We are a retail cooperative with several hundred supermarkets, whose staff walk the aisles to find empty shelves and wrong price labels.
We invite designs for a self-driving robot that photographs the shelves in their place.

1. Supply is 150 robots a year, all to one specification.
2. It works among customers. It must turn on the spot within a circle of 480 mm and stand no taller than 1,650 mm.
3. One pass must record one side of the aisle, from 150 mm above the floor to 2.0 m, with the lenses 0.6 to 1.0 m from the shelf front. It brings its own light.
4. It drives at 0.8 m/s and runs 8 hours on a charge at an average draw of 60 W.
5. It recharges by itself within 5 hours on our docks. These give 29 V and 5 A through two sprung contacts, each 10 mm wide, centred 80 and 127 mm above the floor. The contacts reach 10 mm out of the dock's face, and an infrared beacon marks the dock.
6. Floors have ramps of 1 in 12 and square sills of 6 mm, and may be damp.
7. From full speed on the level it must stop within 300 mm, also when power fails. It must hold on a ramp, stay off stairs, and have a stop button that a standing adult can reach.
8. It weighs no more than 40 kg. Staff lift things by whatever sticks out, so any overhang at hand height must bear the whole robot.
9. A drink spilt over it must not reach the electronics, and no cable may run outside.
10. A technician changes the battery with hand tools within 15 minutes.
11. The maker should be a builder of small-series machines, with machining, sheet metal, welding, painting, wiring and test in house, and suppliers for castings, plastics, extrusions, printed parts and circuit boards.

The designer's answer:

**Loads from the shop floor**

1. I budget 32 kg, or 314 N. A 1 in 12 ramp then pulls back with 314/12 = 26 N, and speeding up at 1.5 m/s² takes 32 × 1.5 = 48 N. The worst drive case is 74 N. The worst structural case is the whole robot hanging from its top, about 310 N.

**A base that turns in its own width**

2. The base is round, 428 mm over its bumper edges. A square inside the 480 mm circle could be only 340 mm wide and would lose 36% of that circle's area.

3. Two driven wheels stand 310 mm apart on the centre line, with four castors around them. A single rear castor would put the centre of mass on the edge of the support triangle. Six rigid wheels would let a driven wheel lift at a floor joint, so the driven wheels are sprung.

4. The floor plate is 8 mm steel. It weighs about 5.3 kg and lies 22 mm above the floor, where it keeps the centre of mass low. Six fixed feet under its rim end 10 mm above the floor. They clear the 6 mm sills, and a ramp, which rises at most 101 / 12 = 8.4 mm between castor and foot.

**Seeing a 2 m shelf from 0.6 m**

5. The mast stands at the edge away from the shelf. With the lenses 0.6 m from the shelf, the base clears it by 600 − 117 − 214 = 269 mm. A central mast would need 154 mm more aisle.

6. Four cameras stand 570, 820, 1,070 and 1,260 mm high, with light bars on both sides. The lowest looks down past the black panel at 36° and sees the shelf from about 134 mm up at 0.6 m.

7. The head overhangs the mast and carries two depth cameras, one looking ahead and one behind. It cuts the top camera's view at 54.6°. At 1,320 mm, in even steps with the others, that camera would be cut at about 43° and see only 1.89 m up a shelf 0.6 m away.

**Drive, grip and brakes**

8. Hub motors leave the middle free for the battery. Between wheel and battery tray there are 69 mm, too little for a usual in-line gearmotor. The worst case needs 74 × 0.07 / 2 = 2.6 N m per wheel, against 3 rated and 8 peak. At 110 rpm a 140 mm wheel runs at 0.8 m/s.

9. Each motor hangs in a milled 6061 carrier that slides 10 mm up and down on two ground stainless posts. The springs are 11 mm compressed at mid travel and give about 22 N each on the left and 34 N on the right, where the mast stands. With the wheels' own weight, the tyres carry about 166 N. They grip with 83 N at a friction of 0.5, and with 58 N on a damp floor at 0.35. Either covers the 26 N of the ramp or the 48 N of a full start on the level; on a ramp the robot starts at 0.6 m/s², which takes 26 + 32 × 0.6 = 45 N.

10. Spring-applied brakes of 1.5 N m give 2 × 1.5 / 0.07 = 43 N. That holds the 26 N of the ramp, and stops 32 kg from 0.8 m/s in 0.64 × 32 / (2 × 43) = 0.24 m.

**One clear slit for the lidar**

11. Plates stand above each other on pillars. A 20 mm slit between two black plates gives one lidar a view round the base. Six hexagon posts and two cable ducts cross it and cast narrow shadows. A lidar on top of the mast would miss low obstacles.

12. The slit's floor laps 0.5 mm over the drum, and a 4 mm collar surrounds the lidar, so a spill runs off outside.

**A mast that can be lifted by its head**

13. A 60 × 40 × 3 mm aluminium tube carries the mast, and the ABS skin only covers it. At 10 N sideways the tube bends 10 × 1,136³ / (3 × 69,000 × 143,000) = 0.5 mm at the top. It comes in two lengths, joined by a milled spigot at the covers' seam.

14. Four screws take the mast's 10 mm foot through the upper plate into posts that continue down to the floor plate. The thin plates therefore do not carry the mast in bending.

15. A 6 mm bracket, 52 mm wide, joins head and tube. Lifting stresses it to 310 × 91 / (52 × 6² / 6) = 90 MPa, and to 160 MPa if the hand pulls at the head's very tip. If the robot weighs about 35 kg, that becomes 345 × 161 / 312 = 178 MPa. Aluminium 5052-H32 yields near 190 and would leave little for a jerk, so the bracket is S500MC steel, which yields at 500.

**Energy, stopping and sensing**

16. A 25.6 V, 20 Ah LiFePO4 pack holds 512 Wh, or 8.5 hours at 60 W. At 5 A it refills in about 4 hours. It slides in from the front under a fixed strap, behind a gate with one screw.

17. The charging strips are 52 mm wide, so a 10 mm contact may miss the middle by 21 mm. Their faces lie 4.5 mm behind the bumper's, within the contacts' reach.

18. One contact of the stop button drops both drive relays and both brakes. The other tells the controller.

19. Three drop sensors in the front see the floor 340 mm or more ahead of the castors, beyond the braking distance on the level. Two more look down at the rear. Ultrasonic sensors and bumper edges back up the lidar.

**Cables**

20. The mast's leads run inside it and cross the slit in the ducts. Motor leads have slack for the suspension and leave through the hollow axles. Each drum half has a loom with one keyed plug, so it comes off without loose wires.

**Making, at 150 a year**

- Plates and brackets: laser-cut, bent where needed. Floor plate and electronics deck are reamed for the guide posts, since the carriers bind unless the hole pitches agree.
- Drum halves: laser-cut ABS, bent hot; a plain cylinder needs no deep forming tool.
- Shoulder nose and mast covers: vacuum formed and trimmed, which asks for draft and open shapes.
- Mast ribs (900 a year) and panel bezel: injection moulded, with draft and cored bosses.
- Edge rails: one extruded section, sawn to two lengths.
- Feet (900 a year): turned from aluminium bar.
- Head, cap, ducts and small holders: sintered PA12, which needs no tools for their undercuts.
- Panel and windows: laser-cut smoked acrylic, with slots for its growth in heat.
- Power, controller, panel and light boards: made to our layout.
- Bought: hub motors, castors, battery, motor driver, computer, lidar, cameras, sensors, fan, speaker, switches and connectors.

**Assembly and service**

1. Fit castors, sprung drives, pillars, feet, charging contacts and battery tray to the floor plate.
2. Add the electronics deck with its units and the battery strap.
3. Add the lidar plate, slit posts and upper plate.
4. Bolt on the foot with the lower tube, then lower the nose over it.
5. Slide on the lower cover with its ribs and rails, then the upper tube and cover.
6. Fit cameras, bezel, head, panel and windows.
7. Slide in the battery, fit the gate, plug in the drum halves and close them.
8. Test stop circuit and brakes with the wheels raised.

To change the battery, take out the front drum's four screws and its plug, then the gate's screw and the battery's plug.

**Check against the brief**

- 150 a year: the tools and processes suit that number; the hours per robot have to be worked out.
- Maker: the parts suit its shops and suppliers, save springs, plating and blackening, which need others.
- Size: met, 428 mm across and 1,500 mm high, against 480 and 1,650.
- Shelf view: clear by calculation, but not shown until the lens is chosen. At 0.6 m the top camera sees up to 1.26 + 0.6 × tan 54.6° = 2.10 m, which allows for a slight lean of the mast. The lowest has a clear view down to 134 mm, against 150. To see 2.0 m, the top lens must reach atan(0.74 / 0.6) = 51° above level. Lens, light and picture sharpness are to be tested.
- Speed: met, 0.8 m/s, save down ramps (0.4) and over sills (0.3). Question to the buyer: may it slow down there?
- Running time: met when new, 8.5 hours. A pack that has lost over 6% falls short. Question to the buyer: shall it then be replaced, or may it top up during the day? A larger one would lengthen an already tight stop.
- Charging: about 4 hours, met by calculation if the computer sleeps on the dock; two infrared receivers look for the beacon, and docking is to be tested.
- Ramp: met for drive and holding, with a gentle start. At about 35 kg, holding takes 29 N of the brakes' 43 N, and starting 50 N of the 58 N damp grip.
- Sills: to be tested. Two front castors need about 63 N at a square 6 mm step, or 75 N if the robot weighs about 35 kg. A damp floor with a friction of 0.35 gives 58 N, so the robot takes sills at 0.3 m/s rather than creeping. The feet clear a sill or a ramp alone, but at a sill on the very foot of a ramp the floor can rise 6 + 85 / 12 = 13 mm under a foot, which then rubs. Question to the buyer: are there such places? If so, the feet must be shorter, and the lean worked out anew.
- Stop in 300 mm: to be tested. The brakes alone take 240 mm, or 260 mm at about 35 kg, which leaves only 0.05 s for them to close; if they are slower, stronger ones must go in. The present brakes' 43 N stay within the damp grip. Down a ramp it would need 0.6 to 0.8 m from full speed. The ramps are marked on its map, so the controller slows it to 0.4 m/s before them, and it stops in 0.16 × 35 / (2 × 14) = 0.2 m.
- Stairs: to be tested with the sensors' delay, which with the brakes' own may be (340 − 260) / 800 = 0.1 s.
- Stop button: met, at 1,500 mm.
- Mass: met at the 32 kg budget, to which the steel bracket adds 0.3 kg. The parts may add up to about 35 kg, still under 40.
- Lifting: to be tested. At about 35 kg the steel bracket yields at 500 / 178 = 2.8 times the stress of a steady pull at the head's tip, which leaves room for a jerk. The printed head shell is unproven, and its stress has yet to be calculated.
- Spills: to be tested, once the open 2 mm gaps round the lenses are sealed and the vent holes shielded. Cables: met, none outside.
- Battery change: to be timed.

The main weak spot is the tall mast on a small, softly sprung base: I estimate that a push of 8 to 13 N at the head lifts two castors. Without feet, about 18 N would topple it. With them it leans 7° toward the mast before they touch. Its centre of mass is then about 119 mm inside them, and 345 × 119 / 1,450 = 28 N topples it, or about 25 N because the sprung wheel pushes too. A customer who leans on it pushes harder, so safety among customers is missed. A base of 480 mm would add only 345 × 26 / 1,450 = 6 N. How far such a base and ballast within the 40 kg can raise the push, with stronger brakes for the added weight, has to be worked out and tested. On a downward ramp the driver brakes at 0.6 m/s²: the slope adds 9.81 / 12 = 0.8 m/s², and above 1.5 m/s² together the rear castors lift. The fan blows against 49 holes of 3 mm, about 350 mm² in all, so cooling needs a heat test.

**Not yet safe to push or lift**

The model that follows has the feet and the steel bracket, but no wider base, ballast or stronger brakes. The push at the head and the lift by the printed shell hold up its release.

design.py (build123d, millimetres) builds the pieces and their assembly, and ends with product, the parts list, where each made piece names the folder of its shop programs. Its other words: bodies: what moves as one, the first standing still; joins: how the copies of a body hold; joints: a tree, each at 0 in the pose drawn; stops: copies that meet at the end of a range; rolls: how it runs on the floor; springs: their two ends; cables: drawn only; order: each copy with the way it comes from, and how far; show: about six seconds of the product at work; along: threaded on before the wire is fixed; yearly: how many are made in a year; spec: the ratings, loads, sizes and flows of such a product; drives: what moves each axis; tolerances: datums, sizes and fits that matter, by piece. Part 1 of 4:

FILE: design.py
"""Retail shelf inventory scanning robot.

A round base drives on two sprung hub motors and four castors toward +y. A flat mast on its right edge
looks at the shelf on the left (-x) with four cameras; the head watches the aisle ahead and behind.
"""
import functools
import math

from build123d import *


# ---- Outside
BASE_R, WALL, SEAM = 205, 3, 0.6
DRUM_Z, SLIT_Z, RIM_Z, RIM_TOP = 22, 271, 291, 309
SKIRT_H, SKIRT_T = 18, 9
RIM_DRAFT, KNEE = 0.05, 4  # slope of the rim, and half the height of its blend into the cone
PANEL_X, PANEL_Z, PANEL_HALF, PANEL_CORNER, PANEL_BEND, PANE_T = -67, 434, 116, 40, 64, 3
FACE_X, BACK_X, MAST_HALF = 116, 192, 122
BEVEL_DEEP, BEVEL_WIDE, BEVEL_AT_BEND, LEDGE_HALF = 8, 12, 11, 100  # the bevel narrows from the panel up to the mast
MAST_SEAM_Z, CREASE_Z, CAP_Z, CAP_A, CAP_B = 945, 1470, 1496, 52, 56
CAP_SKIRT, CREASE_BLEND, CAP_BLEND, BEZEL_GROOVE, LID_BORDER, LID_CORNER = 4, 6, 10, 0.8, 12, 5
SPLIT_X, SPLIT_ANGLE = 30, 61  # the shoulder's seam, at the panel and on the rim
HEAD_X, HEAD_Z, HEAD_HALF, EAVE_Z, RIDGE_Z, RIDGE_HALF = -18, 1435, 75, 1481, 1499, 10
HEAD_LEAN, HEAD_CHIN, HEAD_BEVEL, HEAD_WALL, HEAD_FLOOR, BROW_Z = 15, 22, 4, 5, 2.5, 1430
VENT_ANGLE, VENT_Z, VENT_D, VENT_COLUMNS, VENT_ROWS, VENT_STEP, VENT_PITCH = 55, 206, 3, 7, 7, 4, 7.5  # angles from -y
STRIP_W, STRIP_H, STRIP_T, STRIP_Y, STRIP_ZS = 52, 16, 1.5, -208, (80, 127)
EYE_PITCH, EYE_D, EYE_Z = 26, 4, sum(STRIP_ZS) / 2
RIM_SCREW_ANGLES, RIM_SCREW_Z = (66, 180, -66), 300
DOTS = [(0, 0, 9), *[(s * d * i, s * d * j, w) for d, w in ((15, 6), (26, 3)) for i, j in ((1, 0), (0, 1)) for s in (-1, 1)]]  # status lights: x, y, width
STOP_X, STOP_D, STOP_PROUD, STOP_TRAVEL, STOP_WELL, STOP_GRIP = 146, 26, 4, 3, 6, 54

EDGE_X, EDGE_Z, EDGE_BEND = FACE_X + BEVEL_DEEP, PANEL_Z - BEVEL_DEEP, PANEL_BEND + BEVEL_DEEP
BEND_X, BEND_Z, CORNER_X = FACE_X - PANEL_BEND, PANEL_Z + PANEL_BEND, PANEL_X + PANEL_CORNER
PANEL_TOP, FLARE_TOP, DRAFT = BEND_Z + 20, 565, 0.75
MAST_A = BACK_X - FACE_X
MAST_B = MAST_HALF / math.sqrt(1 - (BEVEL_DEEP / MAST_A) ** 2)
INNER_R = BASE_R - WALL
RIM_R, RIM_SCREW_R = (BASE_R - RIM_DRAFT * (z - RIM_Z) for z in (RIM_TOP, RIM_SCREW_Z))

# ---- Holes: threads stand at their major diameter
CLEAR = {2: 2.4, 3: 3.4, 4: 4.5, 5: 5.5, 6: 6.6}
PITCH = {2: 0.4, 3: 0.5, 4: 0.7, 5: 0.8, 6: 1}
SUNK = 2.24  # head of an ISO 10642 screw over its thread
TAPPER, PILOT, INSERT_D, INSERT_L, SWITCH_D = 2.9, 2.3, 4, 4, 19
LOOSE, FACE_SLOT = 3.8, 5.5  # for M3 with a flange, in plastics that grow with heat

# ---- Chassis
FLOOR_Z, FLOOR_T, DECK_Z, DECK_T, DECK_R = 22, 8, 190, 3, INNER_R - 0.5
FLOOR_TOP, DECK_TOP, LIDAR_DECK_Z, SHOULDER_TOP = FLOOR_Z + FLOOR_T, DECK_Z + DECK_T, SLIT_Z - DECK_T, RIM_Z + DECK_T
DRUM_TOP, DRIP_EDGE = LIDAR_DECK_Z - SEAM, 0.5  # the floor of the slit laps over the drum, and sheds what is spilt
PILLAR_X, PILLAR_Y, PILLAR_AF, POST_AF, STUD_L, STUD_NECK, TAP_DEEP, DRILL_DEEP = 170, 84, 13, 12, 13, 2.5, 14, 18
SEAM_X, SEAM_W, SEAM_T, SEAM_FOOT, SEAM_HOLE_X, SEAM_SCREW_Y, SEAM_SCREW_IN = 201.5, 26, 3, 22, 186, 7.5, 30
CARRIER_Y, CARRIER_W, CARRIER_WALL, CARRIER_SCREW, CARRIER_TOE, STUD_PITCH, STUD_LONG = -199, 64, 4, (25, -186), -170, 30, 20
NUT_T, RING_T, RING_L, RING_BARREL = 2.4, 0.75, 15, 3.3
BLOCK_R, BLOCK_W, BLOCK_H, BLOCK_SCREW_R = 178, 16, 11, 185
TILT_D, TILT_H, TILT_SEAT, TILT_Y = 20, 12, 5, 190  # these feet end 10 above the floor: ramps need 8.4, and sills 6

# ---- Drive and suspension
TRACK, WHEEL_D, TYRE_W, AXLE_D, AXLE_FLAT, AXLE_END, AXLE_BORE = 310, 140, 40, 15, 6.5, 59, 8
AXLE_Z, WELL = WHEEL_D / 2, (58, 136)
CUP_R, CUP_BORE, CUP_FLOOR, GAP_R, STACK, TEETH, MAGNETS, BACK_IRON, COVER_PCD = 57, 50, 22, 44, 18, 27, 30, 3, 107
BEARING, BEARING_ZS, SEAL = (17, 35, 10), (-18, 24), (17, 26, 5)  # 6003-2RS
BRAKE_R, BRAKE_BORE, BRAKE_GAP, DISC_R, DISC_Z, DISC_T = 29, 21, 0.1, 33, 15, 2
GUIDE_X, GUIDE_Y, GUIDE_D, GUIDE_PLAY, GUIDE_HEAD, TRAVEL = 112, 44, 12, 0.1, 18, 10
FOOT_PILOT, TOP_PILOT, PILOT_PLAY = (8, 6), (9, 2.5), 0.03  # across and long; they stand in reamed holes of floor and deck
JIG_POSITION, BORE_POSITION = 0.08, 0.04  # of those holes, and of the carriers' bores: the play of posts and pilots takes up both
SLIDER_T, SLIDER_W, SLIDER_LOW, SLIDER_HIGH, NOTCH_W, NOTCH_Z, NOTCH_R = 28, 114, -24, 26, 58, 4, 6.5
CLAMP, CLAMP_Y, TOMMY = (25, 50, 10), 17, (4.2, 30)
BUSH_D, BUSH_L, BUSH_FLANGE, BUSH_T, BUFFER_D, BUFFER_T = 14, 9, 20, 1, 18, 5
GUIDE_L, GUIDE_SHOULDER = DECK_Z - FLOOR_TOP, AXLE_Z + SLIDER_HIGH + BUSH_T + TRAVEL + BUFFER_T
SPRING_WIRE, SPRING_D, SPRING_FITTED = 2.5, 26, DECK_Z - AXLE_Z - SLIDER_HIGH
SPRING_FREE = SPRING_FITTED + TRAVEL + 1  # with the wheels hanging, the springs end under the posts' pilots, and the deck lies down by its own weight
SPRING_COILS = {"left": 15, "right": 10}  # 22 and 34 N: the right wheel carries the mast, and the castors keep half the weight
CASTOR_X, CASTOR_Y, CASTOR_H, CASTOR_D, CASTOR_W, CASTOR_TRAIL, CASTOR_PLATE, CASTOR_HOLES, CASTOR_WELL = 95, 125, 70, 50, 20, 17, 60, 48, 90
CASTOR_GAP, SEAT_T, SEAT_EDGE, SPACER_AT = 50, 6, 8, [(-22, -48), (51, -11), (-22, 48)]  # the spacers leave the battery a lane to the front
SPACER_AF, SPACER_H, SPACER_STUD, SPACER_TAP = 10, CASTOR_H - FLOOR_TOP, 10, 12

# ---- Supply and electronics
BATTERY, TRAY_T, TRAY_H, PAD_L, PAD_T, PAD_SQUEEZED = (120, 184, 130), 1.5, 30, 100, 10, 7
STRAP_W, STRAP_T, STRAP_PITCH, STRAP_FOOT_Y, STRAP_TOP_Y, STRAP_END = 40, 3, 22, -110, 114, 8
GATE_Y, GATE_TONGUE, GATE_SCREW_Z, GATE_TOP = BATTERY[1] / 2 + PAD_SQUEEZED, 4, 174, 180
BATTERY_Z = FLOOR_TOP + TRAY_T
BATTERY_TOP, BATTERY_PLUG, HANDLE = BATTERY_Z + BATTERY[2], (-40, BATTERY[1] / 2 + 2, 145), (16, 28, 104)
DRIVER, DRIVER_HOLES, COMPUTER, COMPUTER_HOLES, COMPUTER_Y, UNIT_TAP = (130, 96, 28), (100, 75), (112, 104, 42), (75, 75), 118, 7  # the computer's are VESA 75
BOARD_T, BOARD_HOLE, BOARD_EDGE, STANDOFF_H = 1.6, 3.2, 5, 12
POWER_BOARD, POWER_AT, CONTROL_BOARD, CONTROL_AT = (164, 122), (12, -113), (64, 120), (-151, 0)
PANEL_BOARD, LIGHT_BAR, LIGHT_X, LIGHT_Y, LAMPS, LAMP_PITCH = (80, 80), (366, 16), 131, 80, 36, 8.5
POWER_PLUGS = {"battery": (-42, 38), "drive": (64, 38), "charge": (-72, 10), "switch": (-72, -14), "control": (-34, -44), "computer": (60, -16), "stop": (60, 10),
               "left brake": (74, 8), "right brake": (74, -2)}
CONTROL_PLUGS = {"power": (25, -35), "can": (25, -12), "host": (25, 4), "lamps": (25, 20), "panel": (25, 36), "fan": (-10, -53), "front": (-6, 53),
                 "drop": (-25, 17), "bumper": (-25, -2), "dock": (-25, -22)}
PANEL_PLUG, LIGHT_PLUG = (34, -22), 158
LIDAR_D, LIDAR_BASE, LIDAR_HEAD, LIDAR_HOLES, LIDAR_Z = 70, 22, (64, 19), 40, 248
COLLAR_BORE, COLLAR_WALL, COLLAR_H, ACCESS_D = LIDAR_D + 2, 2, 4, 12
MOUNT_T, MOUNT_W, MOUNT_SPAN, MOUNT_END, MOUNT_HOLES = 2, 60, 84, 62, (108, 40)
FAN, FAN_T, FAN_HOLES, FAN_BORE, FAN_ANGLE, FAN_R, FAN_FOOT, FAN_NOTCH, VENT_T = 60, 15, 50, 57, 48, 178, (162, 50), (142, 68), 3
SPEAKER, SPEAKER_DEEP, SPEAKER_HOLES, SPEAKER_CUT = 52, 32, 42, 48
DROP_ANGLES, DROP_Z, DROP_DIP, DROP_BACK = (64, 90, 116), 232, 38, 16  # three look at the floor 340 or more ahead of the castors, the outer ones beyond the tyres
DROP_AT, DROP_HOLES, DROP_EYE, HOLDER, HOLDER_D = [(-48, -168), (48, -168)], 30, 14, (40, 18), 22  # two look down behind, for backing onto the dock
SONAR_ANGLES, SONAR_Z, SONAR_D, SWITCH_ANGLE, SWITCH_Z = (48, 76, 104, 132), 120, 18, 138, 232
BUMPER_LEAD = (101, 35, 4)  # its hole in each drum half: angle, height, size
DRUM_SOCKET, GX_D, GX_FRONT, GX_BACK, GX_RING, GX_END = (-86, 158), 20, 13, 13.5, 5.5, 46  # GX20 aviation connector, one for each drum half
TRUNK, TRUNK_NOTCH = (-44, 190), 20  # the front half's loom passes the deck's rim here, clear of its edge

# ---- Mast and head inside
SPINE_X, SPINE, SPINE_WALL, SPINE_TOP, FOOT_T = 143, (40, 60), 3, 1440, 10
SPINE_Z = SHOULDER_TOP + FOOT_T
SPIGOT, SPIGOT_ZS, SPIGOT_FEET, SPIGOT_WINDOW = (32.8, 52.6, 100), (12, 36, 64, 88), (18, 36), (14, 56, 15)  # enters the tightest tube of EN 755-8, 33.1 x 53
SPIGOT_X = SPINE_X + SPINE_WALL + SPIGOT[0] / 2  # its screws draw it against the front wall
RIB_PITCH, RIB_T, RIB_H, RIB_FLANGE, RIB_COLLAR, RIB_BAND, RIB_BAY, RIB_HOLE_Z, RIB_SCREW_Y, RAIL_SCREW_Y = 175, 3, 14, 3.5, 3.5, 8, 44, 8.5, 15, 107
RIB_ZS = [first + k * RIB_PITCH for first in (520, 1020) for k in range(3)]
CAMERA_ZS, CAMERA, CAMERA_T, CAMERA_HOLES, LENS_D, PLATE, PLATE_HOLES = [570, 820, 1070, 1260], 38, 10, 34, 14, (62, 42, 3), 50
DIFFUSER, NUT_BAR, DUCT_WALL = (14, 320), (48, 16, 6), 1.5
BEZEL_WALL, BEZEL_SEAT, BEZEL_SCREWS = 2.4, 2.2, [(12, 107), (12, -107), (-59, 45), (-59, -45)]
HEAD_BOLT, HEAD_SCREWS, BRACKET_T, BRACKET_BEND, BRACKET_W, BRACKET_Z, CRADLE_T = (16, 1405), [(x, y) for x in (16, 88) for y in (-16, 16)], 6, 9, 52, 1442, 2
DEPTH, DEPTH_X, DEPTH_HOLES, DEPTH_TAP, DEPTH_BACK = (90, 25, 25), 52, 45, 3.6, 31  # Intel RealSense D435: two M3 holes 45 apart, for 3 of thread
HEAD_PANE, HEAD_PANE_RISE, HEAD_PANE_T, LID, LID_X, LID_SINK, LID_T = (123, 31), 1.5, 2, (112, 116, 12), 51, 1, 2
CAP_SCREW, LUG_Z = (133, 78), 1464
WAY, WAY_D = (143, 62), 20  # the mast's leads climb through both decks, the foot and the ribs here
DECK_WAYS = {"left": (-96, 0), "right": (96, 0), "battery": (-86, -92), "rear": (-88, -62)}

LOW = (Align.CENTER, Align.CENTER, Align.MIN)
HIGH = (Align.CENTER, Align.CENTER, Align.MAX)
UP, DOWN, LEFT, RIGHT, AHEAD, BEHIND = (0, 0, 1), (0, 0, -1), (-1, 0, 0), (1, 0, 0), (0, 1, 0), (0, -1, 0)


def polar(r, angle):
    return r * math.cos(math.radians(angle)), r * math.sin(math.radians(angle))


def four(x, y, about=(0, 0)):
    return [(about[0] + i * x, about[1] + j * y) for i in (-1, 1) for j in (-1, 1)]


def grid(size, about=(0, 0)):
    return four(size[0] / 2, size[1] / 2, about)


def both(x, y):
    return [(x, -y), (x, y)]


def board_holes(size, about=(0, 0)):
    return four(size[0] / 2 - BOARD_EDGE, size[1] / 2 - BOARD_EDGE, about)


def facing(point, way, x_dir=None):
    """The place whose z axis points that way."""
    return Plane(point, x_dir=x_dir, z_dir=way).location


def radial(r, angle, z):
    """A place on the drum: z points outward and y up."""
    return facing((*polar(r, angle), z), (*polar(1, angle), 0), (*polar(1, angle + 90), 0))


def spot(place, *point):
    return tuple((place * Pos(*point)).position)


def holes(points, d):
    """A sketch of round holes."""
    with BuildSketch(mode=Mode.PRIVATE) as sketch:
        with Locations(*points):
            Circle(d / 2)
    return sketch.sketch


def strip(line, t, r=None):
    """Section of a bent sheet along its middle line; the inner radius is one thickness unless given."""
    with BuildSketch(mode=Mode.PRIVATE) as section:
        with BuildLine():
            FilletPolyline(*line, radius=(r or t) + t / 2)
        trace(line_width=t)
    return section.sketch


def hat(span, end, low, high):
    """Middle line of a hat section: feet at one height, crown at the other."""
    return [(-end, low), (-span / 2, low), (-span / 2, high), (span / 2, high), (span / 2, low), (end, low)]


PILLARS, GUIDES = four(PILLAR_X, PILLAR_Y), four(GUIDE_X, GUIDE_Y)
FOOT_BOLTS = [*both(GUIDE_X, GUIDE_Y), *both(PILLAR_X, PILLAR_Y)]
COLUMNS = [*FOOT_BOLTS, *both(-PILLAR_X, PILLAR_Y)]
CASTORS = four(CASTOR_X, CASTOR_Y)
SPACERS = [(math.copysign(CASTOR_X + dx, x), math.copysign(CASTOR_Y + dy, y)) for x, y in CASTORS for dx, dy in SPACER_AT]
SEAM_HOLES = [(-SEAM_HOLE_X, 0), (SEAM_HOLE_X, 0)]
SEAM_SCREW_ZS = (FLOOR_TOP + SEAM_SCREW_IN, LIDAR_DECK_Z - SEAM_SCREW_IN)
CARRIER_HOLES = [(s * CARRIER_SCREW[0], CARRIER_SCREW[1]) for s in (-1, 1)]
DROP_EARS = [(s * DROP_HOLES / 2, 0) for s in (-1, 1)]
DROP_SCREWS = [(x, y + along) for x, y in DROP_AT for along, _ in DROP_EARS]
DROP_PAD = Pos(0, 0, -WALL / 2) * Rot(DROP_DIP, 0, 0) * Pos(0, 0, -DROP_BACK) * Rot(180, 0, 0)  # a sensor's seat on its holder
STRAP_FEET, STRAP_TOPS = ([(s * STRAP_PITCH / 2, y) for s in (-1, 1)] for y in (STRAP_FOOT_Y, STRAP_TOP_Y))
STANDOFFS = [*board_holes(POWER_BOARD, POWER_AT), *board_holes(CONTROL_BOARD, CONTROL_AT)]
UNIT_SCREWS = [*grid(DRIVER_HOLES), *grid(COMPUTER_HOLES, (0, COMPUTER_Y))]
VENT_PLACES = [Rot(0, 0, -90 + s * FAN_ANGLE) for s in (1, -1)]  # fan, speaker
HANGER_SCREWS = [spot(place, *p, 0)[:2] for place in VENT_PLACES for p in both(FAN_FOOT[0], FAN_FOOT[1] / 2)]
BLOCK_SCREWS = [polar(BLOCK_SCREW_R, a) for a in RIM_SCREW_ANGLES]
VENTS = [(-90 + s * (VENT_ANGLE + (i - VENT_COLUMNS // 2) * VENT_STEP), VENT_Z + (j - VENT_ROWS // 2) * VENT_PITCH)
         for s in (-1, 1) for i in range(VENT_COLUMNS) for j in range(VENT_ROWS)]
DRUM_PORTS = {-1: [*[(a, z, VENT_D) for a, z in VENTS], *[(-90 + s * math.degrees(EYE_PITCH / 2 / BASE_R), EYE_Z, EYE_D) for s in (-1, 1)],
                   (-BUMPER_LEAD[0], *BUMPER_LEAD[1:])],
              1: [*[(a, SONAR_Z, SONAR_D + 0.2) for a in SONAR_ANGLES], *[(a, DROP_Z, HOLDER_D + 0.4) for a in DROP_ANGLES],
                  (SWITCH_ANGLE, SWITCH_Z, SWITCH_D + 0.3), BUMPER_LEAD]}  # the front half's
STRIP_WINDOW = (STRIP_W + 2, STRIP_H + 2, 1)
MAST_SPANS = [(BEND_Z + SEAM, MAST_SEAM_Z - SEAM / 2), (MAST_SEAM_Z + SEAM / 2, BROW_Z - SEAM)]
PANEL_SCREW_Z = MAST_SPANS[0][0] + 10
WINDOW_SCREW_ZS = [(low + first, (low + high) / 2, high - 10) for (low, high), first in zip(MAST_SPANS, (45, 10))]
CAMERA_SCREWS = [(s * CAMERA_HOLES / 2, s * CAMERA_HOLES / 2) for s in (-1, 1)]
LIGHT_ZS = [RIB_ZS[1] + RIB_HOLE_Z, RIB_ZS[4] + RIB_HOLE_Z]


# ======== Skin of shoulder and mast

def on_mast(angle, z):
    c, s = polar(1, angle)
    return FACE_X + MAST_A * c, MAST_B * s, z


def on_bend(angle):
    c, s = polar(EDGE_BEND, angle)
    return BEND_X + s, MAST_HALF + (PANEL_HALF + BEVEL_AT_BEND - MAST_HALF) * (1 - angle / 90) ** 1.4, BEND_Z - c


def on_side(x):
    return x, PANEL_HALF + BEVEL_WIDE + (BEVEL_AT_BEND - BEVEL_WIDE) * (x - CORNER_X) / (BEND_X - CORNER_X), EDGE_Z


def on_corner(angle):
    c, s = polar(PANEL_CORNER + BEVEL_WIDE, angle)
    return CORNER_X + c, PANEL_HALF - PANEL_CORNER + s, EDGE_Z


def on_front(y):
    return PANEL_X - BEVEL_WIDE, y, EDGE_Z


# Lines that rise from the rim: angle on the rim, upper end, and lean there (1 a straight cone, 0 upright as the mast)
SKIN_LINES = [(0, on_mast(0, 540), 0), (10, on_mast(14, 540), 0), (19, on_mast(28, 540), 0), (27, on_mast(42, 535), 0), (34, on_mast(56, 525), 0),
              (40, on_mast(70, 515), 0), (45, on_mast(84, 500), 0), (49, on_bend(50), 0.3), (53, on_bend(26), 0.6), (57, on_bend(4), 0.85),
              (SPLIT_ANGLE, on_side(SPLIT_X), 1), (69, on_side(9), 1), (81, on_side(-11), 1), (96, on_corner(90), 1.05), (111, on_corner(112), 1.1),
              (126, on_corner(135), 1.1), (140, on_corner(158), 1.1), (152, on_corner(180), 1.1), (162, on_front(51), 1.1), (171, on_front(25), 1.1),
              (180, on_front(0), 1.1)]
SPLIT_RIM = polar(RIM_R, SPLIT_ANGLE)
COVER_TRIM = [(SPLIT_RIM[0] + 1.3, RIM_Z - 10), (SPLIT_RIM[0], RIM_TOP), (SPLIT_X, EDGE_Z), (BEND_X, EDGE_Z), (EDGE_X, BEND_Z), (EDGE_X, MAST_SEAM_Z + 10)]
FLANGE_HALF, FLANGE_X, FLANGE_R = 96, -48, 20


def beyond(distance):
    """Nothing before the knee, the distance itself after it, and a blend between."""
    return max(distance, 0) if abs(distance) > KNEE else (distance + KNEE) ** 2 / (4 * KNEE)


def skin_point(line, z):
    angle, (x, y, top), lean = line
    s = beyond(z - RIM_TOP) / (top - RIM_TOP)
    share = lean * s + (1 - lean) * (1 - (1 - s) ** 2.4) if s < 1 else 1 + 0.2 * lean * math.tanh((s - 1) / 0.2)
    rim = Vector(*polar(RIM_R + RIM_DRAFT * beyond(RIM_TOP - z), angle), z)
    return rim + (Vector(x, y, z) - rim) * share


def skin_ring(z):
    half = [skin_point(line, z) for line in SKIN_LINES]
    return half + [Vector(p.X, -p.Y, p.Z) for p in half[-2:0:-1]]


def skin_section(z, wall=0):
    """The shoulder's outline at that height, or the one a wall further in."""
    middle, knots = skin_ring((RIM_TOP + EDGE_Z) / 2), [0]
    for a, b in zip(middle, middle[1:] + middle[:1]):
        knots.append(knots[-1] + (b - a).length)
    points = skin_ring(z)
    curve = Edge.make_spline(points, periodic=True, parameters=knots)
    if wall:
        normals = [curve.tangent_at(point).cross(Vector(UP)) for point in points]
        slopes = [10 * normal.dot(above - point) for normal, point, above in zip(normals, points, skin_ring(z + 0.1))]
        curve = Edge.make_spline([p - n * wall * math.hypot(1, slope) for p, n, slope in zip(points, normals, slopes)], periodic=True, parameters=knots)
    return Wire([curve])


def skin_solid(section, foot, top, steps=16):
    """Rim, knee, cone and lower mast as one solid, through the sections that the function gives."""
    low, high = RIM_TOP - KNEE, RIM_TOP + KNEE
    with BuildPart(mode=Mode.PRIVATE) as body:
        for start, end, count in ((foot, low, 1), (low, high, 4), (high, FLARE_TOP, steps)):
            add(Solid.make_loft([section(start + k * (end - start) / count) for k in range(count + 1)]))
        extrude(Face(section(FLARE_TOP)), top - FLARE_TOP, dir=UP)
    return body.part


@functools.cache
def shoulder_body(wall=0):
    """The outside; with a wall, the room inside."""
    return skin_solid(lambda z: skin_section(z, wall), RIM_Z - 2 * wall, MAST_SEAM_Z - SEAM / 2 + wall)


def mast_section(wall=0, a=MAST_A, b=MAST_B):
    """The mast's back, from the plane of its edges; with a wall, the room inside."""
    with BuildSketch(mode=Mode.PRIVATE) as section:
        with Locations((FACE_X, 0)):
            Ellipse(a - wall, b - wall)
        split(bisect_by=Plane.YZ.offset(EDGE_X))
    return section.sketch


def nose_cut():
    """What is routed off the formed nose, seen from above: the back, and the middle of the top."""
    top = Vector(on_side(SPLIT_X)[:2]) - Vector(SEAM, 0)
    rim = Vector(SPLIT_RIM) - Vector(SEAM, 0)
    half = [(FLANGE_X, FLANGE_HALF), (top.X, FLANGE_HALF), top, rim + (rim - top).normalized() * 12]
    with BuildLine(mode=Mode.PRIVATE) as cut:
        Polyline(*[(Vector(p).X, -Vector(p).Y) for p in half[::-1]], *half)
        fillet(cut.vertices().group_by(Axis.X)[0], FLANGE_R)
        fillet([v for v in cut.vertices() if abs(v.X - top.X) < 0.01 and abs(abs(v.Y) - top.Y) < 0.01], 5.1)  # the cutter's radius
    return cut.wire()


def make_shoulder_nose():
    cut = nose_cut()
    with BuildPart() as nose:
        add(shoulder_body())
        split(bisect_by=Plane.XY.offset(EDGE_Z), keep=Keep.BOTTOM)
        add(shoulder_body(WALL).split(Plane.XY.offset(EDGE_Z - WALL), Keep.BOTTOM), mode=Mode.SUBTRACT)
        with BuildSketch():
            with BuildLine():
                add(cut)
                Polyline(cut @ 0, cut @ 0 + Vector(BASE_R, 0), cut @ 1 + Vector(BASE_R, 0), cut @ 1)
            make_face()
        extrude(amount=PANEL_Z, dir=UP, mode=Mode.SUBTRACT)
        with Locations(*[(x, y, EDGE_Z) for x, y in BEZEL_SCREWS]):
            Hole(CLEAR[3] / 2, 2 * WALL)
        with Locations(*[radial(RIM_SCREW_R + 0.2, a, RIM_SCREW_Z) for a in RIM_SCREW_ANGLES]):
            CounterSinkHole(CLEAR[3] / 2, 3 * SUNK / 2, 2 * WALL, 90)
    return nose.part


def cover_trim():
    """The routed edge of the lower cover, seen from the side."""
    with BuildLine(mode=Mode.PRIVATE) as trim:
        FilletPolyline(*COVER_TRIM[:3], radius=8.1)  # the cutter's radius
        Line(*COVER_TRIM[2:4])
        RadiusArc(*COVER_TRIM[3:5], -EDGE_BEND)
        Line(*COVER_TRIM[4:])
    return trim.wire()


def make_lower_mast_cover():
    trim = cover_trim()
    with BuildPart() as cover:
        add(shoulder_body())
        add(shoulder_body(WALL), mode=Mode.SUBTRACT)
        with BuildSketch(Plane.XZ):
            with BuildLine():
                add(trim)
                Polyline(COVER_TRIM[-1], (2 * BASE_R, COVER_TRIM[-1][1]), (2 * BASE_R, COVER_TRIM[0][1]), COVER_TRIM[0])
            make_face()
        extrude(amount=2 * BASE_R, both=True, mode=Mode.INTERSECT)
    return cover.part


def make_upper_mast_cover():
    with BuildPart() as cover:
        with BuildSketch(Plane.XY.offset(MAST_SPANS[1][0])):
            add(mast_section())
            add(mast_section(WALL), mode=Mode.SUBTRACT)
            split(bisect_by=Plane.YZ.offset(EDGE_X + SEAM / 3))
        extrude(amount=CREASE_Z - CAP_SKIRT - SEAM / 2 - MAST_SPANS[1][0])
    return cover.part


# ======== Bevelled frame, panel and windows

def bevel_outline(half):
    """Section of the bevel with the ledge for a pane: across, and out of the black face."""
    return [(LEDGE_HALF, -BEVEL_DEEP), (half, -BEVEL_DEEP), (half, 1.5 - BEVEL_DEEP), (PANEL_HALF + 1.5, 0), (PANEL_HALF, 0), (PANEL_HALF, -PANE_T), (LEDGE_HALF, -PANE_T)]


def bezel_section(half, x, z, angle=0):
    """The same bevel for the mould: with draft, and cored out from behind."""
    c, s = polar(1, angle)
    deep, core = -BEVEL_DEEP, -PANE_T - BEZEL_WALL
    rise = 0.3 * (half - MAST_HALF)  # the core follows the bevel where that is wide
    back = [(LEDGE_HALF - 0.5, deep), (LEDGE_HALF + 2, deep), (LEDGE_HALF + 3, core), (PANEL_HALF - 1 + 1.3 * rise, core), (PANEL_HALF - 0.3 + 1.7 * rise, core + rise),
            (half - 5.5, core - 0.2), (half - 3.5, deep)]
    front = [*bevel_outline(half)[1:4], (PANEL_HALF + 0.3, 0), *bevel_outline(half)[5:]]
    return Face(Wire.make_polygon([(x - s * out, y, z + c * out) for y, out in back + front]))


def make_panel_bezel():
    corner = bezel_section(PANEL_HALF + BEVEL_WIDE, CORNER_X, PANEL_Z)
    pivot = Axis((CORNER_X, PANEL_HALF - PANEL_CORNER, 0), UP)
    bend = [bezel_section(on_bend(a)[1], BEND_X + polar(PANEL_BEND, a)[1], BEND_Z - polar(PANEL_BEND, a)[0], a) for a in range(0, 91, 10)]
    with BuildPart() as bezel:
        extrude(corner.rotate(pivot, 90), PANEL_HALF - PANEL_CORNER, dir=BEHIND)
        revolve(corner, pivot, 90)
        loft([corner, bend[0]])
        loft(bend)
        top, foot = Vector(SPLIT_X, PANEL_HALF + 1.5, PANEL_Z), Vector(on_side(SPLIT_X)) + Vector(0, 0, 1.5)
        with BuildSketch(Plane((top + foot) / 2, x_dir=RIGHT, z_dir=foot - top)):  # the shoulder's seam runs on over the bevel
            Rectangle(BEZEL_GROOVE, BEZEL_GROOVE, rotation=45)
        extrude(amount=BEVEL_WIDE, both=True, mode=Mode.SUBTRACT)
        mirror(about=Plane.XZ)
        with Locations(*[(x, y, EDGE_Z) for x, y in BEZEL_SCREWS]):  # screw seats under the panel
            Cylinder(5.5, BEVEL_DEEP - PANE_T - 1, align=LOW)
        with Locations(*[(x, y, PANEL_Z - PANE_T) for x, y in BEZEL_SCREWS]):
            CounterBoreHole(CLEAR[3] / 2, 3.2, BEVEL_DEEP - PANE_T - BEZEL_SEAT, BEVEL_DEEP)
    return bezel.part


PANEL_LINE = [(PANEL_X + SEAM / 2, PANEL_Z - PANE_T / 2), (FACE_X + PANE_T / 2, PANEL_Z - PANE_T / 2), (FACE_X + PANE_T / 2, PANEL_TOP)]


def dots(play=0):
    with BuildSketch(mode=Mode.PRIVATE) as sketch:
        for x, y, w in DOTS:
            with Locations((x, y)):
                RectangleRounded(w + play, w + play, w / 4)
    return sketch.sketch


def face_slots(zs):
    """Slots for the screws that hold a pane on the rails."""
    with BuildSketch(mode=Mode.PRIVATE) as slots:
        with Locations(*[(s * RAIL_SCREW_Y, z) for z in zs for s in (-1, 1)]):
            SlotOverall(FACE_SLOT, LOOSE, rotation=90)
    return slots.sketch


def make_black_panel():
    with BuildPart() as panel:
        with BuildSketch(Plane.XZ):
            add(strip(PANEL_LINE, PANE_T, PANEL_BEND))
        extrude(amount=PANEL_HALF, both=True)
        with BuildSketch():
            with Locations((PANEL_LINE[0][0] + BASE_R, 0)):
                RectangleRounded(2 * BASE_R, 2 * PANEL_HALF - SEAM, PANEL_CORNER)
            add(dots(0.4), mode=Mode.SUBTRACT)
        extrude(amount=MAST_SEAM_Z, mode=Mode.INTERSECT)
        extrude(Plane.YZ * face_slots([PANEL_SCREW_Z]), BASE_R, mode=Mode.SUBTRACT)
    return panel.part


def make_light_guide():
    with BuildPart() as guide:
        with BuildSketch():
            SlotOverall(64, 18)
            SlotOverall(64, 18, rotation=90)
        extrude(amount=-3.5)
        extrude(dots(), PANE_T)
    return guide.part


def make_panel_carrier():
    """Bonded under the nose's top; takes the bezel's screws, the panel board and the aerials."""
    bosses = [*BEZEL_SCREWS, *board_holes(PANEL_BOARD)]
    with BuildPart() as carrier:
        with BuildSketch():
            with Locations(((PANEL_X + SPLIT_X) / 2 - 2, 0)):
                RectangleRounded(SPLIT_X - PANEL_X, 2 * PANEL_HALF + 4, 30)
            RectangleRounded(PANEL_BOARD[0] + 4, PANEL_BOARD[1] + 4, 6)
            add(holes([(0, 0)], 50), mode=Mode.SUBTRACT)
        extrude(amount=-RIB_T)
        extrude(holes(bosses, 8), -10)
        extrude(holes(bosses, PILOT), -10, mode=Mode.SUBTRACT)
        extrude(holes(four(20, 50, (-10, 0)), 8), BEVEL_DEEP + WALL - PANE_T - 0.5)  # keep a pressed panel off the lamps
    return carrier.part


def edge_rail(k):
    """Extruded bevel up one edge of the mast; x is across, y out of the face."""
    with BuildPart(mode=Mode.PRIVATE) as rail:
        with BuildSketch():
            Polygon(*bevel_outline(MAST_HALF), align=None)
        extrude(amount=MAST_SPANS[k][1] - MAST_SPANS[k][0])
        with Locations(*[facing((RAIL_SCREW_Y, -BEVEL_DEEP, z), BEHIND) for z in rail_holes(k)]):
            Hole(3 / 2, BEVEL_DEEP)
    return rail.part


def rail_holes(k):
    """For ribs and panes. The left rail is the right one turned over, so each hole counts from both ends."""
    low, high = MAST_SPANS[k]
    zs = [*[z + RIB_HOLE_Z for z in RIB_ZS[3 * k:3 * k + 3]], *WINDOW_SCREW_ZS[k]]
    return sorted({round(along, 2) for z in zs for along in (z - low, high - z)})


def make_lower_rail():
    return edge_rail(0)


def make_upper_rail():
    return edge_rail(1)


def mast_window(k):
    """Black pane of the mast's face with openings for two lenses and two diffusers."""
    low, high = max(MAST_SPANS[k][0], PANEL_TOP + SEAM), MAST_SPANS[k][1]
    with BuildPart(mode=Mode.PRIVATE) as window:
        with BuildSketch():
            with Locations((0, (low + high) / 2)):
                RectangleRounded(2 * PANEL_HALF - SEAM, high - low, 0.5)
            add(holes([(0, z) for z in CAMERA_ZS if low < z < high], LENS_D + 4), mode=Mode.SUBTRACT)
            add(face_slots(WINDOW_SCREW_ZS[k]), mode=Mode.SUBTRACT)
            with Locations((-LIGHT_Y, LIGHT_ZS[k]), (LIGHT_Y, LIGHT_ZS[k])):
                SlotOverall(DIFFUSER[1] + 0.4, DIFFUSER[0] + 0.3, rotation=90, mode=Mode.SUBTRACT)
        extrude(amount=PANE_T)
    return window.part


def make_lower_window():
    return mast_window(0)


def make_upper_window():
    return mast_window(1)


def make_diffuser():
    with BuildPart() as diffuser:
        with BuildSketch():
            SlotOverall(DIFFUSER[1], DIFFUSER[0], rotation=90)
        extrude(amount=PANE_T)
    return diffuser.part


# ======== Drum

def drum_half(side):
    with BuildPart(mode=Mode.PRIVATE) as drum:
        with BuildSketch(Plane.XY.offset(DRUM_Z)):
            Circle(BASE_R)
            Circle(INNER_R, mode=Mode.SUBTRACT)
            split(bisect_by=Plane((0, side * SEAM / 2, 0), z_dir=(0, side, 0)))
        extrude(amount=DRUM_TOP - DRUM_Z)
        for d in sorted({port[2] for port in DRUM_PORTS[side]}):
            with Locations(*[radial(BASE_R, a, z) for a, z, across in DRUM_PORTS[side] if across == d]):
                Cylinder(d / 2, 4 * WALL, mode=Mode.SUBTRACT)
        with Locations(*seam_screws(side)):  # screws at the seams
            CounterSinkHole(CLEAR[3] / 2, 3 * SUNK / 2, 2 * WALL, 90)
        if side < 0:
            with BuildSketch(Plane.XZ):
                with Locations(*[(0, z) for z in STRIP_ZS]):
                    RectangleRounded(*STRIP_WINDOW)
            extrude(amount=2 * BASE_R, mode=Mode.SUBTRACT)
    return drum.part


def seam_screws(side):
    x = math.sqrt(BASE_R ** 2 - SEAM_SCREW_Y ** 2) + 0.1
    return [facing((s * x, side * SEAM_SCREW_Y, z), (s, 0, 0)) for s in (-1, 1) for z in SEAM_SCREW_ZS]


def make_rear_drum():
    return drum_half(-1)


def make_front_drum():
    return drum_half(1)


def make_drop_holder():
    """Bonded into the front drum; aims a drop sensor at the floor ahead."""
    top, low = (spot(DROP_PAD, 0, s * HOLDER[1] / 2, 0)[1:] for s in (-1, 1))
    foot = -HOLDER_D / 2 - 2
    with BuildPart() as holder:
        with BuildSketch(Plane.YZ):
            Polygon(top, (top[0], 0), (foot, 0), (foot, -2 * WALL), low, align=None)
        extrude(amount=HOLDER[0] / 2, both=True)
        with Locations(facing((0, 0, -BASE_R), AHEAD)):
            Cylinder(INNER_R - 0.1, 2 * HOLDER[0], mode=Mode.INTERSECT)
        with Locations((0, 0, -0.3)):  # spigot in the drum's hole
            Cylinder(HOLDER_D / 2, 2 * WALL, align=HIGH)
        with Locations(DROP_PAD):
            Hole(DROP_EYE / 2 - 1, 2 * DROP_BACK)
        with Locations(*[DROP_PAD * Pos(*ear) for ear in DROP_EARS]):
            Hole(PILOT / 2, 9)
    return holder.part


def make_charging_strip():
    with BuildPart() as contact:
        with BuildSketch():
            RectangleRounded(STRIP_W, STRIP_H, 1)
        extrude(amount=STRIP_T)
    return contact.part


def make_contact_carrier():
    back, height = CARRIER_Y + CARRIER_WALL, STRIP_ZS[1] + STRIP_H - FLOOR_TOP
    with BuildPart() as carrier:
        with Locations((0, (CARRIER_Y + back) / 2, FLOOR_TOP)):
            Box(CARRIER_W, CARRIER_WALL, height, align=LOW)
        with Locations((0, (CARRIER_Y + CARRIER_TOE) / 2, FLOOR_TOP)):
            Box(CARRIER_W, CARRIER_TOE - CARRIER_Y, CARRIER_WALL, align=LOW)
        with BuildSketch(*[Plane.YZ.offset(s * CARRIER_W / 2) for s in (-1, 1)]):  # gussets against the push of the dock
            Polygon((back, FLOOR_TOP), (CARRIER_TOE, FLOOR_TOP), (CARRIER_TOE, FLOOR_TOP + CARRIER_WALL), (back + 3, FLOOR_TOP + height), (back, FLOOR_TOP + height), align=None)
        extrude(amount=1.5, both=True)
        with BuildSketch(Plane.XZ.offset(-CARRIER_Y)):  # the bosses stand out of the drum
            with Locations(*[(0, z) for z in STRIP_ZS]):
                RectangleRounded(STRIP_W + 0.6, STRIP_H + 0.6, 1)
        extrude(amount=CARRIER_Y - STRIP_Y)
        with BuildSketch(Plane.XZ.offset(-back)):
            add(holes([(s * STUD_PITCH / 2, z) for s in (-1, 1) for z in STRIP_ZS], LOOSE))
            add(holes([(s * EYE_PITCH / 2, EYE_Z) for s in (-1, 1)], 6.4))
        extrude(amount=back - STRIP_Y, mode=Mode.SUBTRACT)
        extrude(Plane.XZ.offset(-STRIP_Y) * holes([(s * STUD_PITCH / 2, z) for s in (-1, 1) for z in STRIP_ZS], 6), -2, mode=Mode.SUBTRACT)  # room for the welds
        with Locations(*[(x, y, FLOOR_TOP + CARRIER_WALL) for x, y in CARRIER_HOLES]):
            Hole(LOOSE / 2, CARRIER_WALL)
    return carrier.part


# ======== Head and cap

CHEEK_H = (EAVE_Z - HEAD_Z) / math.cos(math.radians(HEAD_LEAN))
CHIN_HALF = HEAD_HALF - polar(CHEEK_H, HEAD_LEAN)[1]
PANE_UP, PANE_OUT = polar(CHEEK_H / 2 + HEAD_PANE_RISE, HEAD_LEAN)
CHEEKS = [facing((DEPTH_X, s * (CHIN_HALF + PANE_OUT), HEAD_Z + PANE_UP), (0, s * polar(1, HEAD_LEAN)[0], -polar(1, HEAD_LEAN)[1]), RIGHT) for s in (-1, 1)]


def head_section(wall=0):
    half = [(CHIN_HALF, HEAD_Z), (HEAD_HALF, EAVE_Z), (RIDGE_HALF, RIDGE_Z)]
    with BuildSketch(mode=Mode.PRIVATE) as section:
        Polygon(*half, *[(-y, z) for y, z in half[::-1]], align=None)
        fillet(section.vertices().group_by(Axis.Y)[-1], 40)
        if wall:
            offset(amount=-wall, kind=Kind.INTERSECTION)
    return section.sketch


def head_body(wall=0, end=EDGE_X):
    with BuildPart(mode=Mode.PRIVATE) as body:
        with BuildSketch(Plane.YZ.offset(HEAD_X + wall)):
            add(head_section(wall))
        extrude(amount=end - HEAD_X - wall)
        fillet(body.edges().filter_by(Axis.Y).group_by(Axis.Z)[0].sort_by(Axis.X)[0], HEAD_CHIN - wall)
    return body.part


def head_pane(inset=0):
    """Outline of a head window: round at the chin, square elsewhere."""
    with BuildSketch(mode=Mode.PRIVATE) as pane:
        Rectangle(HEAD_PANE[0] - 2 * inset, HEAD_PANE[1] - 2 * inset)
        corners = pane.vertices().sort_by(Axis.Y).sort_by(Axis.X)
        fillet(corners[0], HEAD_CHIN - 7 - inset)
        fillet([v for v in pane.vertices() if any((Vector(v) - Vector(c)).length < 0.01 for c in corners[1:])], 1)
    return pane.sketch


def lid_field(inset=0):
    with BuildPart(mode=Mode.PRIVATE) as field:
        with BuildSketch(Plane.XY.offset(EAVE_Z - 6)):
            with Locations((LID_X, 0)):
                RectangleRounded(LID[0] - 2 * inset, LID[1] - 2 * inset, max(LID[2] - inset, LID_CORNER))
        extrude(amount=RIDGE_Z - HEAD_Z)
    return field.part


def brow_outline(inset):
    top = CAP_B * math.sqrt(1 - (BEVEL_DEEP / CAP_A) ** 2)
    half = [(MAST_HALF - inset, BROW_Z), (MAST_HALF - inset, CREASE_Z - 0.7 * inset), (top - 0.2 * inset, CAP_Z - inset)]
    return [*half, *[(-y, z) for y, z in half[::-1]]]


def head_outside():
    with BuildPart(mode=Mode.PRIVATE) as outside:
        add(head_body())
        cheeks = [f for f in outside.faces().filter_by(GeomType.PLANE) if abs(f.normal_at().Y) > 0.9]
        chamfer([e for f in cheeks for e in f.edges() if e.center().X < EDGE_X - 1], HEAD_BEVEL)
    return outside.part


def make_head_shell():
    with BuildPart() as shell:
        add(head_outside())
        split(bisect_by=Plane.YZ.offset(FACE_X), keep=Keep.BOTTOM)
        add(head_body(HEAD_WALL), mode=Mode.SUBTRACT)
        with BuildPart(mode=Mode.SUBTRACT):  # floor and chin are thinner than the walls with a rebate
            add(head_body(HEAD_FLOOR))
            with Locations((0, 0, EAVE_Z - HEAD_WALL)):
                Box(2 * BASE_R, 2 * CHIN_HALF - 16, CHEEK_H, align=HIGH, mode=Mode.INTERSECT)
        add(lid_field() - head_body(LID_SINK + LID_T + 0.2), mode=Mode.SUBTRACT)
        add(lid_field(4), mode=Mode.SUBTRACT)
        with BuildPart(mode=Mode.PRIVATE) as opening:
            extrude(CHEEKS[0] * head_pane(-0.3), -HEAD_PANE_T)
            extrude(CHEEKS[0] * head_pane(3), -HEAD_WALL - 1)
            mirror(about=Plane.XZ)
        add(opening.part, mode=Mode.SUBTRACT)
        with Locations(*[(x, 0, HEAD_Z + 1) for x, _ in HEAD_SCREWS[::2]]):  # ribs from cheek to cheek seat the bracket
            Box(16, 2 * CHIN_HALF - 12, BRACKET_Z - HEAD_Z - 1, align=LOW)
        with Locations(*[facing((x, y, HEAD_Z), DOWN) for x, y in HEAD_SCREWS]):
            CounterBoreHole(CLEAR[3] / 2, 3.3, 2, BRACKET_Z - HEAD_Z)
    return shell.part


def make_head_brow():
    """Carries the bevel over the top of the mast; the head shell is bonded to it."""
    with BuildPart() as brow:
        for x, inset in ((EDGE_X, 0), (EDGE_X - 1.5, 0), (FACE_X, MAST_HALF - PANEL_HALF - 1.5)):
            with BuildSketch(Plane.YZ.offset(x)) as outline:
                Polygon(*brow_outline(inset), align=None)
                creases, corners = outline.vertices().group_by(Axis.Y)[1:]
                fillet(creases, CREASE_BLEND)
                fillet(corners, CAP_BLEND)
        loft(ruled=True)
        add(head_outside().split(Plane.YZ.offset(FACE_X)))
        add(head_body(HEAD_WALL, EDGE_X + 1), mode=Mode.SUBTRACT)
        with Locations((FACE_X - 2, 0, HEAD_Z + HEAD_FLOOR + 0.2)):  # tongue in the shell's floor
            Box(16, 2 * CHIN_HALF - 17.6, HEAD_WALL - HEAD_FLOOR - 0.2, align=LOW)
        with BuildSketch(Plane.YZ.offset(EDGE_X)):  # pockets and the lugs for the cap
            with Locations(*[(s * (HEAD_HALF + 21), BROW_Z + 18) for s in (-1, 1)]):
                RectangleRounded(36, 28, 4)
        extrude(amount=HEAD_FLOOR - BEVEL_DEEP, mode=Mode.SUBTRACT)
        with BuildSketch(Plane.XY.offset(LUG_Z)):
            with Locations(*both(CAP_SCREW[0] - 4, CAP_SCREW[1])):
                RectangleRounded(20, 14, 3)
            add(holes(both(*CAP_SCREW), CLEAR[3]), mode=Mode.SUBTRACT)
        extrude(amount=RIB_T)
    return brow.part


def make_head_lid():
    seat = BRACKET_Z + BRACKET_T + CRADLE_T
    with BuildPart() as lid:
        with Locations(*[(x, y, seat) for x, y in HEAD_SCREWS]):  # posts with inserts
            Cylinder(4.5, RIDGE_Z - seat, align=LOW)
        add(lid_field(0.4) - head_body(LID_SINK + LID_T))
        add(head_body(LID_SINK), mode=Mode.INTERSECT)
        add((lid_field(LID_BORDER) & head_body()) - head_body(LID_SINK + LID_T))  # the middle stands flush with the roof
        with Locations(*[facing((x, y, seat), DOWN) for x, y in HEAD_SCREWS]):
            Hole(INSERT_D / 2, 2 * INSERT_L)
    return lid.part


def make_head_window():
    with BuildPart() as window:
        extrude(head_pane(), HEAD_PANE_T)
    return window.part


def make_mast_cap():
    well, hem = CAP_Z - STOP_WELL, CREASE_Z - CAP_SKIRT
    with BuildPart() as cap:
        for z, a, b in ((hem, MAST_A, MAST_B), (CREASE_Z, MAST_A, MAST_B), (CAP_Z, CAP_A, CAP_B)):
            with BuildSketch(Plane((FACE_X, 0, z))):
                Ellipse(a, b, rotation=180)
        loft(ruled=True)
        for z, blend in ((CREASE_Z, CREASE_BLEND), (CAP_Z, CAP_BLEND)):
            fillet(cap.edges().filter_by_position(Axis.Z, z - 0.01, z + 0.01), blend)
        split(bisect_by=Plane.YZ.offset(EDGE_X))
        extrude(Pos(0, 0, hem) * mast_section(WALL + 0.4), -8)  # lip in the cover
        with BuildPart(mode=Mode.SUBTRACT):
            extrude(Pos(0, 0, CREASE_Z) * mast_section(3 * WALL), -8 - CAP_SKIRT)
            loft([Pos(0, 0, CREASE_Z) * mast_section(3 * WALL), Pos(0, 0, CAP_Z - WALL) * mast_section(1, CAP_A, CAP_B)])
        with BuildSketch(Plane((STOP_X, 0, well - WALL))):
            SlotOverall(STOP_GRIP + 2 * WALL, STOP_D + 2 + 2 * WALL, rotation=90)
        extrude(amount=STOP_WELL + 1)
        with BuildSketch(Plane((STOP_X, 0, well))):  # room for two fingertips to twist the button free
            SlotOverall(STOP_GRIP, STOP_D + 2, rotation=90)
        extrude(amount=STOP_WELL, mode=Mode.SUBTRACT)
        with Locations((STOP_X, 0, well)):
            Hole(SWITCH_D / 2 + 0.3, WALL)
        with Locations(*[(x, y, LUG_Z + RIB_T) for x, y in both(*CAP_SCREW)]):  # screw bosses
            Cylinder(4, 16, align=LOW)
            Cylinder(PILOT / 2, 10, align=LOW, mode=Mode.SUBTRACT)
    return cap.part


# ======== Chassis plates

def seam_notches():
    with BuildSketch(mode=Mode.PRIVATE) as notches:
        with Locations((-SEAM_X, 0), (SEAM_X, 0)):
            RectangleRounded(2 * SEAM_T + 1, SEAM_W + 1, 0.5)
    return notches.sketch


def make_floor_plate():
    with BuildPart() as plate:
        with BuildSketch():
            Circle(DECK_R)
            add(seam_notches(), mode=Mode.SUBTRACT)
            with Locations((-TRACK / 2, 0), (TRACK / 2, 0)):
                RectangleRounded(*WELL, 8, mode=Mode.SUBTRACT)
            with Locations(*[Location((x, y, 0), math.degrees(math.atan2(y, x))) for x, y in CASTORS]):  # the castors' wells open to the rim
                Rectangle(CASTOR_WELL, CASTOR_GAP, align=(Align.MIN, Align.CENTER), mode=Mode.SUBTRACT)
            with Locations((0, GATE_Y + STRAP_T + 0.2)):  # the battery gate bears on the front of this slot
                RectangleRounded(STRAP_W + 3, FLOOR_T, 1, align=(Align.CENTER, Align.MAX), mode=Mode.SUBTRACT)
            for points, d in ((CASTORS, CASTOR_WELL), (DROP_AT, DROP_EYE), (GUIDES, FOOT_PILOT[0]), (PILLARS, CLEAR[6]), (SPACERS + both(0, TILT_Y), 6),
                              (STRAP_FEET, CLEAR[4]), (CARRIER_HOLES + DROP_SCREWS, 3)):
                add(holes(points, d), mode=Mode.SUBTRACT)
        extrude(amount=FLOOR_T)
    return plate.part


def make_castor_bracket():
    """Stands on three spacers; turned over, it serves the other side."""
    bolts = grid((CASTOR_HOLES, CASTOR_HOLES))
    with BuildPart() as bracket:
        with BuildSketch():
            Polygon(bolts[0], SPACER_AT[0], SPACER_AT[1], bolts[3], SPACER_AT[2], bolts[1], align=None)
            offset(amount=SEAT_EDGE)
            add(holes(bolts, 6), mode=Mode.SUBTRACT)
            add(holes(SPACER_AT, CLEAR[6]), mode=Mode.SUBTRACT)
        extrude(amount=SEAT_T)
    return bracket.part


def make_electronics_deck():
    """Computer and driver are screwed on from the battery's bay, and slide out to the front. The lidar's screws are reached from there too."""
    with BuildPart() as deck:
        with BuildSketch():
            Circle(DECK_R)
            add(seam_notches(), mode=Mode.SUBTRACT)
            with Locations(*[place * Pos(FAN_NOTCH[0] + 50, 0) for place in VENT_PLACES]):
                RectangleRounded(100, FAN_NOTCH[1], 8, mode=Mode.SUBTRACT)
            with Locations((TRUNK[0], TRUNK[1] + TRUNK_NOTCH)):
                SlotCenterToCenter(2 * TRUNK_NOTCH, TRUNK_NOTCH, rotation=90, mode=Mode.SUBTRACT)
            for points, d in ((DECK_WAYS.values(), WAY_D), (both(*DRUM_SOCKET), GX_D + 0.3), (grid(MOUNT_HOLES), ACCESS_D), (GUIDES, TOP_PILOT[0]), (PILLARS, CLEAR[6]),
                              (UNIT_SCREWS, CLEAR[4]), (STANDOFFS + STRAP_TOPS, 3)):
                add(holes(points, d), mode=Mode.SUBTRACT)
        extrude(amount=DECK_T)
    return deck.part

def make_lidar_deck():
    """The black floor of the slit."""
    with BuildPart() as deck:
        with BuildSketch():
            Circle(BASE_R + DRIP_EDGE)
            for points, d in (([(0, 0)], COLLAR_BORE + 2 * COLLAR_WALL + 0.4), (both(*WAY), WAY_D - 0.2), (COLUMNS, CLEAR[6]), (SEAM_HOLES + HANGER_SCREWS + grid(MOUNT_HOLES), 3)):
                add(holes(points, d), mode=Mode.SUBTRACT)
        extrude(amount=DECK_T)
    return deck.part


def make_lidar_collar():
    """Bonded into the lidar deck; keeps what is spilt out of the lidar's hole, and stays under its beam."""
    bore, r = COLLAR_BORE / 2, COLLAR_BORE / 2 + COLLAR_WALL
    with BuildPart() as collar:
        with BuildSketch(Plane.XZ):
            Polygon((bore, -DECK_T), (r - 0.5, -DECK_T), (r, 0.5 - DECK_T), (r, 0), (r + 4, 0), (r + 4, 1.5), (r, COLLAR_H), (bore, COLLAR_H), align=None)
        revolve(axis=Axis.Z)
    return collar.part


def make_shoulder_deck():
    """The black roof of the slit."""
    with BuildPart() as deck:
        with BuildSketch():
            Circle(DECK_R)
            for points, d in ((both(*WAY), WAY_D), (COLUMNS, CLEAR[6]), (BLOCK_SCREWS, 3)):
                add(holes(points, d), mode=Mode.SUBTRACT)
        extrude(amount=DECK_T)
    return deck.part


def hexagon_post(af, length, stud, tap=TAP_DEEP, drill=DRILL_DEEP):
    """Spacer from hexagon bar: M6 inside at the top, and at the foot a stud or M6 inside again."""
    with BuildPart(mode=Mode.PRIVATE) as post:
        with BuildSketch():
            RegularPolygon(af / 2, 6, major_radius=False)
        extrude(amount=length)
        if stud:
            with BuildSketch(Plane.XZ):
                Polygon((0, 0), (0, -STUD_L), (2.3, -STUD_L), (3, 0.7 - STUD_L), (3, -STUD_NECK), (2.3, -STUD_NECK), (2.3, 0), align=None)
            revolve(axis=Axis.Z)
        with Locations(Pos(0, 0, length), *([] if stud else [Rot(180, 0, 0)])):
            Hole(6 / 2, tap)
            Hole((6 - PITCH[6]) / 2, drill)
    return post.part


def make_deck_pillar():
    return hexagon_post(PILLAR_AF, DECK_Z - FLOOR_TOP, False)


def make_tilt_foot():
    """Stands under the floor plate's rim, and catches the robot when a push lifts its castors."""
    r, bore, sink = TILT_D / 2, CLEAR[6] / 2, 6
    return turned((bore, 0), (r, 0), (r, TILT_H - 1.5), (r - 1.5, TILT_H), (sink, TILT_H), (sink, TILT_SEAT), (bore, TILT_SEAT))


def make_upper_pillar():
    return hexagon_post(PILLAR_AF, LIDAR_DECK_Z - DECK_TOP, True)


def make_slit_post():
    return hexagon_post(POST_AF, RIM_Z - SLIT_Z, True, TAP_DEEP - 3, DRILL_DEEP - 4)


# ======== Bent sheet: each has its middle line

TRAY_HALF = (BATTERY[0] + 1 + TRAY_T) / 2
TRAY_LINE = [(s * TRAY_HALF, z) for s, z in ((-1, FLOOR_TOP + TRAY_H), (-1, FLOOR_TOP + TRAY_T / 2), (1, FLOOR_TOP + TRAY_T / 2), (1, FLOOR_TOP + TRAY_H))]
STRAP_YS = (STRAP_FOOT_Y - STRAP_END, -(BATTERY[1] + STRAP_T) / 2, GATE_Y - STRAP_T / 2, STRAP_TOP_Y + STRAP_END)
STRAP_ZS = (BATTERY_Z + STRAP_T / 2, BATTERY_TOP + 1 + STRAP_T / 2, DECK_Z - STRAP_T / 2)
STRAP_LINE = [(y, z) for k, z in enumerate(STRAP_ZS) for y in STRAP_YS[k:k + 2]]
SEAM_LINE = [(SEAM_X - SEAM_T / 2, FLOOR_Z), (SEAM_X - SEAM_T / 2, LIDAR_DECK_Z - SEAM_T / 2), (SEAM_X - SEAM_FOOT, LIDAR_DECK_Z - SEAM_T / 2)]
MOUNT_LINE = hat(MOUNT_SPAN, MOUNT_END, LIDAR_DECK_Z - MOUNT_T / 2, LIDAR_Z - MOUNT_T / 2)
VENT_LINE = [(FAN_FOOT[0] - 8, LIDAR_DECK_Z - VENT_T / 2), (FAN_R - VENT_T / 2, LIDAR_DECK_Z - VENT_T / 2), (FAN_R - VENT_T / 2, VENT_Z - FAN / 2 - 2)]
BRACKET_LINE = [(HEAD_SCREWS[0][0] - 8, BRACKET_Z + BRACKET_T / 2), (SPINE_X - BRACKET_T / 2, BRACKET_Z + BRACKET_T / 2), (SPINE_X - BRACKET_T / 2, HEAD_BOLT[1] - 12)]


def cradle_line():
    base = BRACKET_Z + BRACKET_T + CRADLE_T / 2
    _, y, z = spot(CHEEKS[1], 0, 0, -DEPTH_BACK - CRADLE_T / 2)
    half = [(y + (h - z) * math.tan(math.radians(HEAD_LEAN)), h) for h in (base, z + 7)]
    return [*[(-y, z) for y, z in half[::-1]], *half]


def make_battery_tray():
    with BuildPart() as tray:
        with BuildSketch(Plane.XZ):
            add(strip(TRAY_LINE, TRAY_T))
        extrude(amount=BATTERY[1] / 2 - 10, both=True)
        with BuildSketch(Plane.XY.offset(FLOOR_TOP)):  # tongue under the strap's foot
            RectangleRounded(STRAP_W, -STRAP_YS[0], 4, align=(Align.CENTER, Align.MAX))
            add(holes(STRAP_FEET, CLEAR[4]), mode=Mode.SUBTRACT)
        extrude(amount=TRAY_T)
    return tray.part


def make_battery_strap():
    """Stays in the robot: it rises behind the battery, runs over it, and ends under the deck."""
    with BuildPart() as strap:
        with BuildSketch(Plane.YZ):
            add(strip(STRAP_LINE, STRAP_T))
        extrude(amount=STRAP_W / 2, both=True)
        extrude(holes(STRAP_FEET, 4), DECK_Z, mode=Mode.SUBTRACT)
        extrude(holes(STRAP_TOPS, CLEAR[3]), DECK_Z, mode=Mode.SUBTRACT)
        with Locations(facing((0, GATE_Y, GATE_SCREW_Z), AHEAD)):
            Hole(5 / 2, STRAP_T)
    return strap.part


def make_battery_gate():
    """Stands in the floor's slot before the battery; one screw holds it to the strap."""
    with BuildPart() as gate:
        with BuildSketch():
            with Locations((0, GATE_TOP)):
                RectangleRounded(STRAP_W, GATE_TOP - FLOOR_TOP + GATE_TONGUE, 3, align=(Align.CENTER, Align.MAX))
            add(holes([(0, GATE_SCREW_Z)], CLEAR[5]), mode=Mode.SUBTRACT)
        extrude(amount=STRAP_T)
    return gate.part
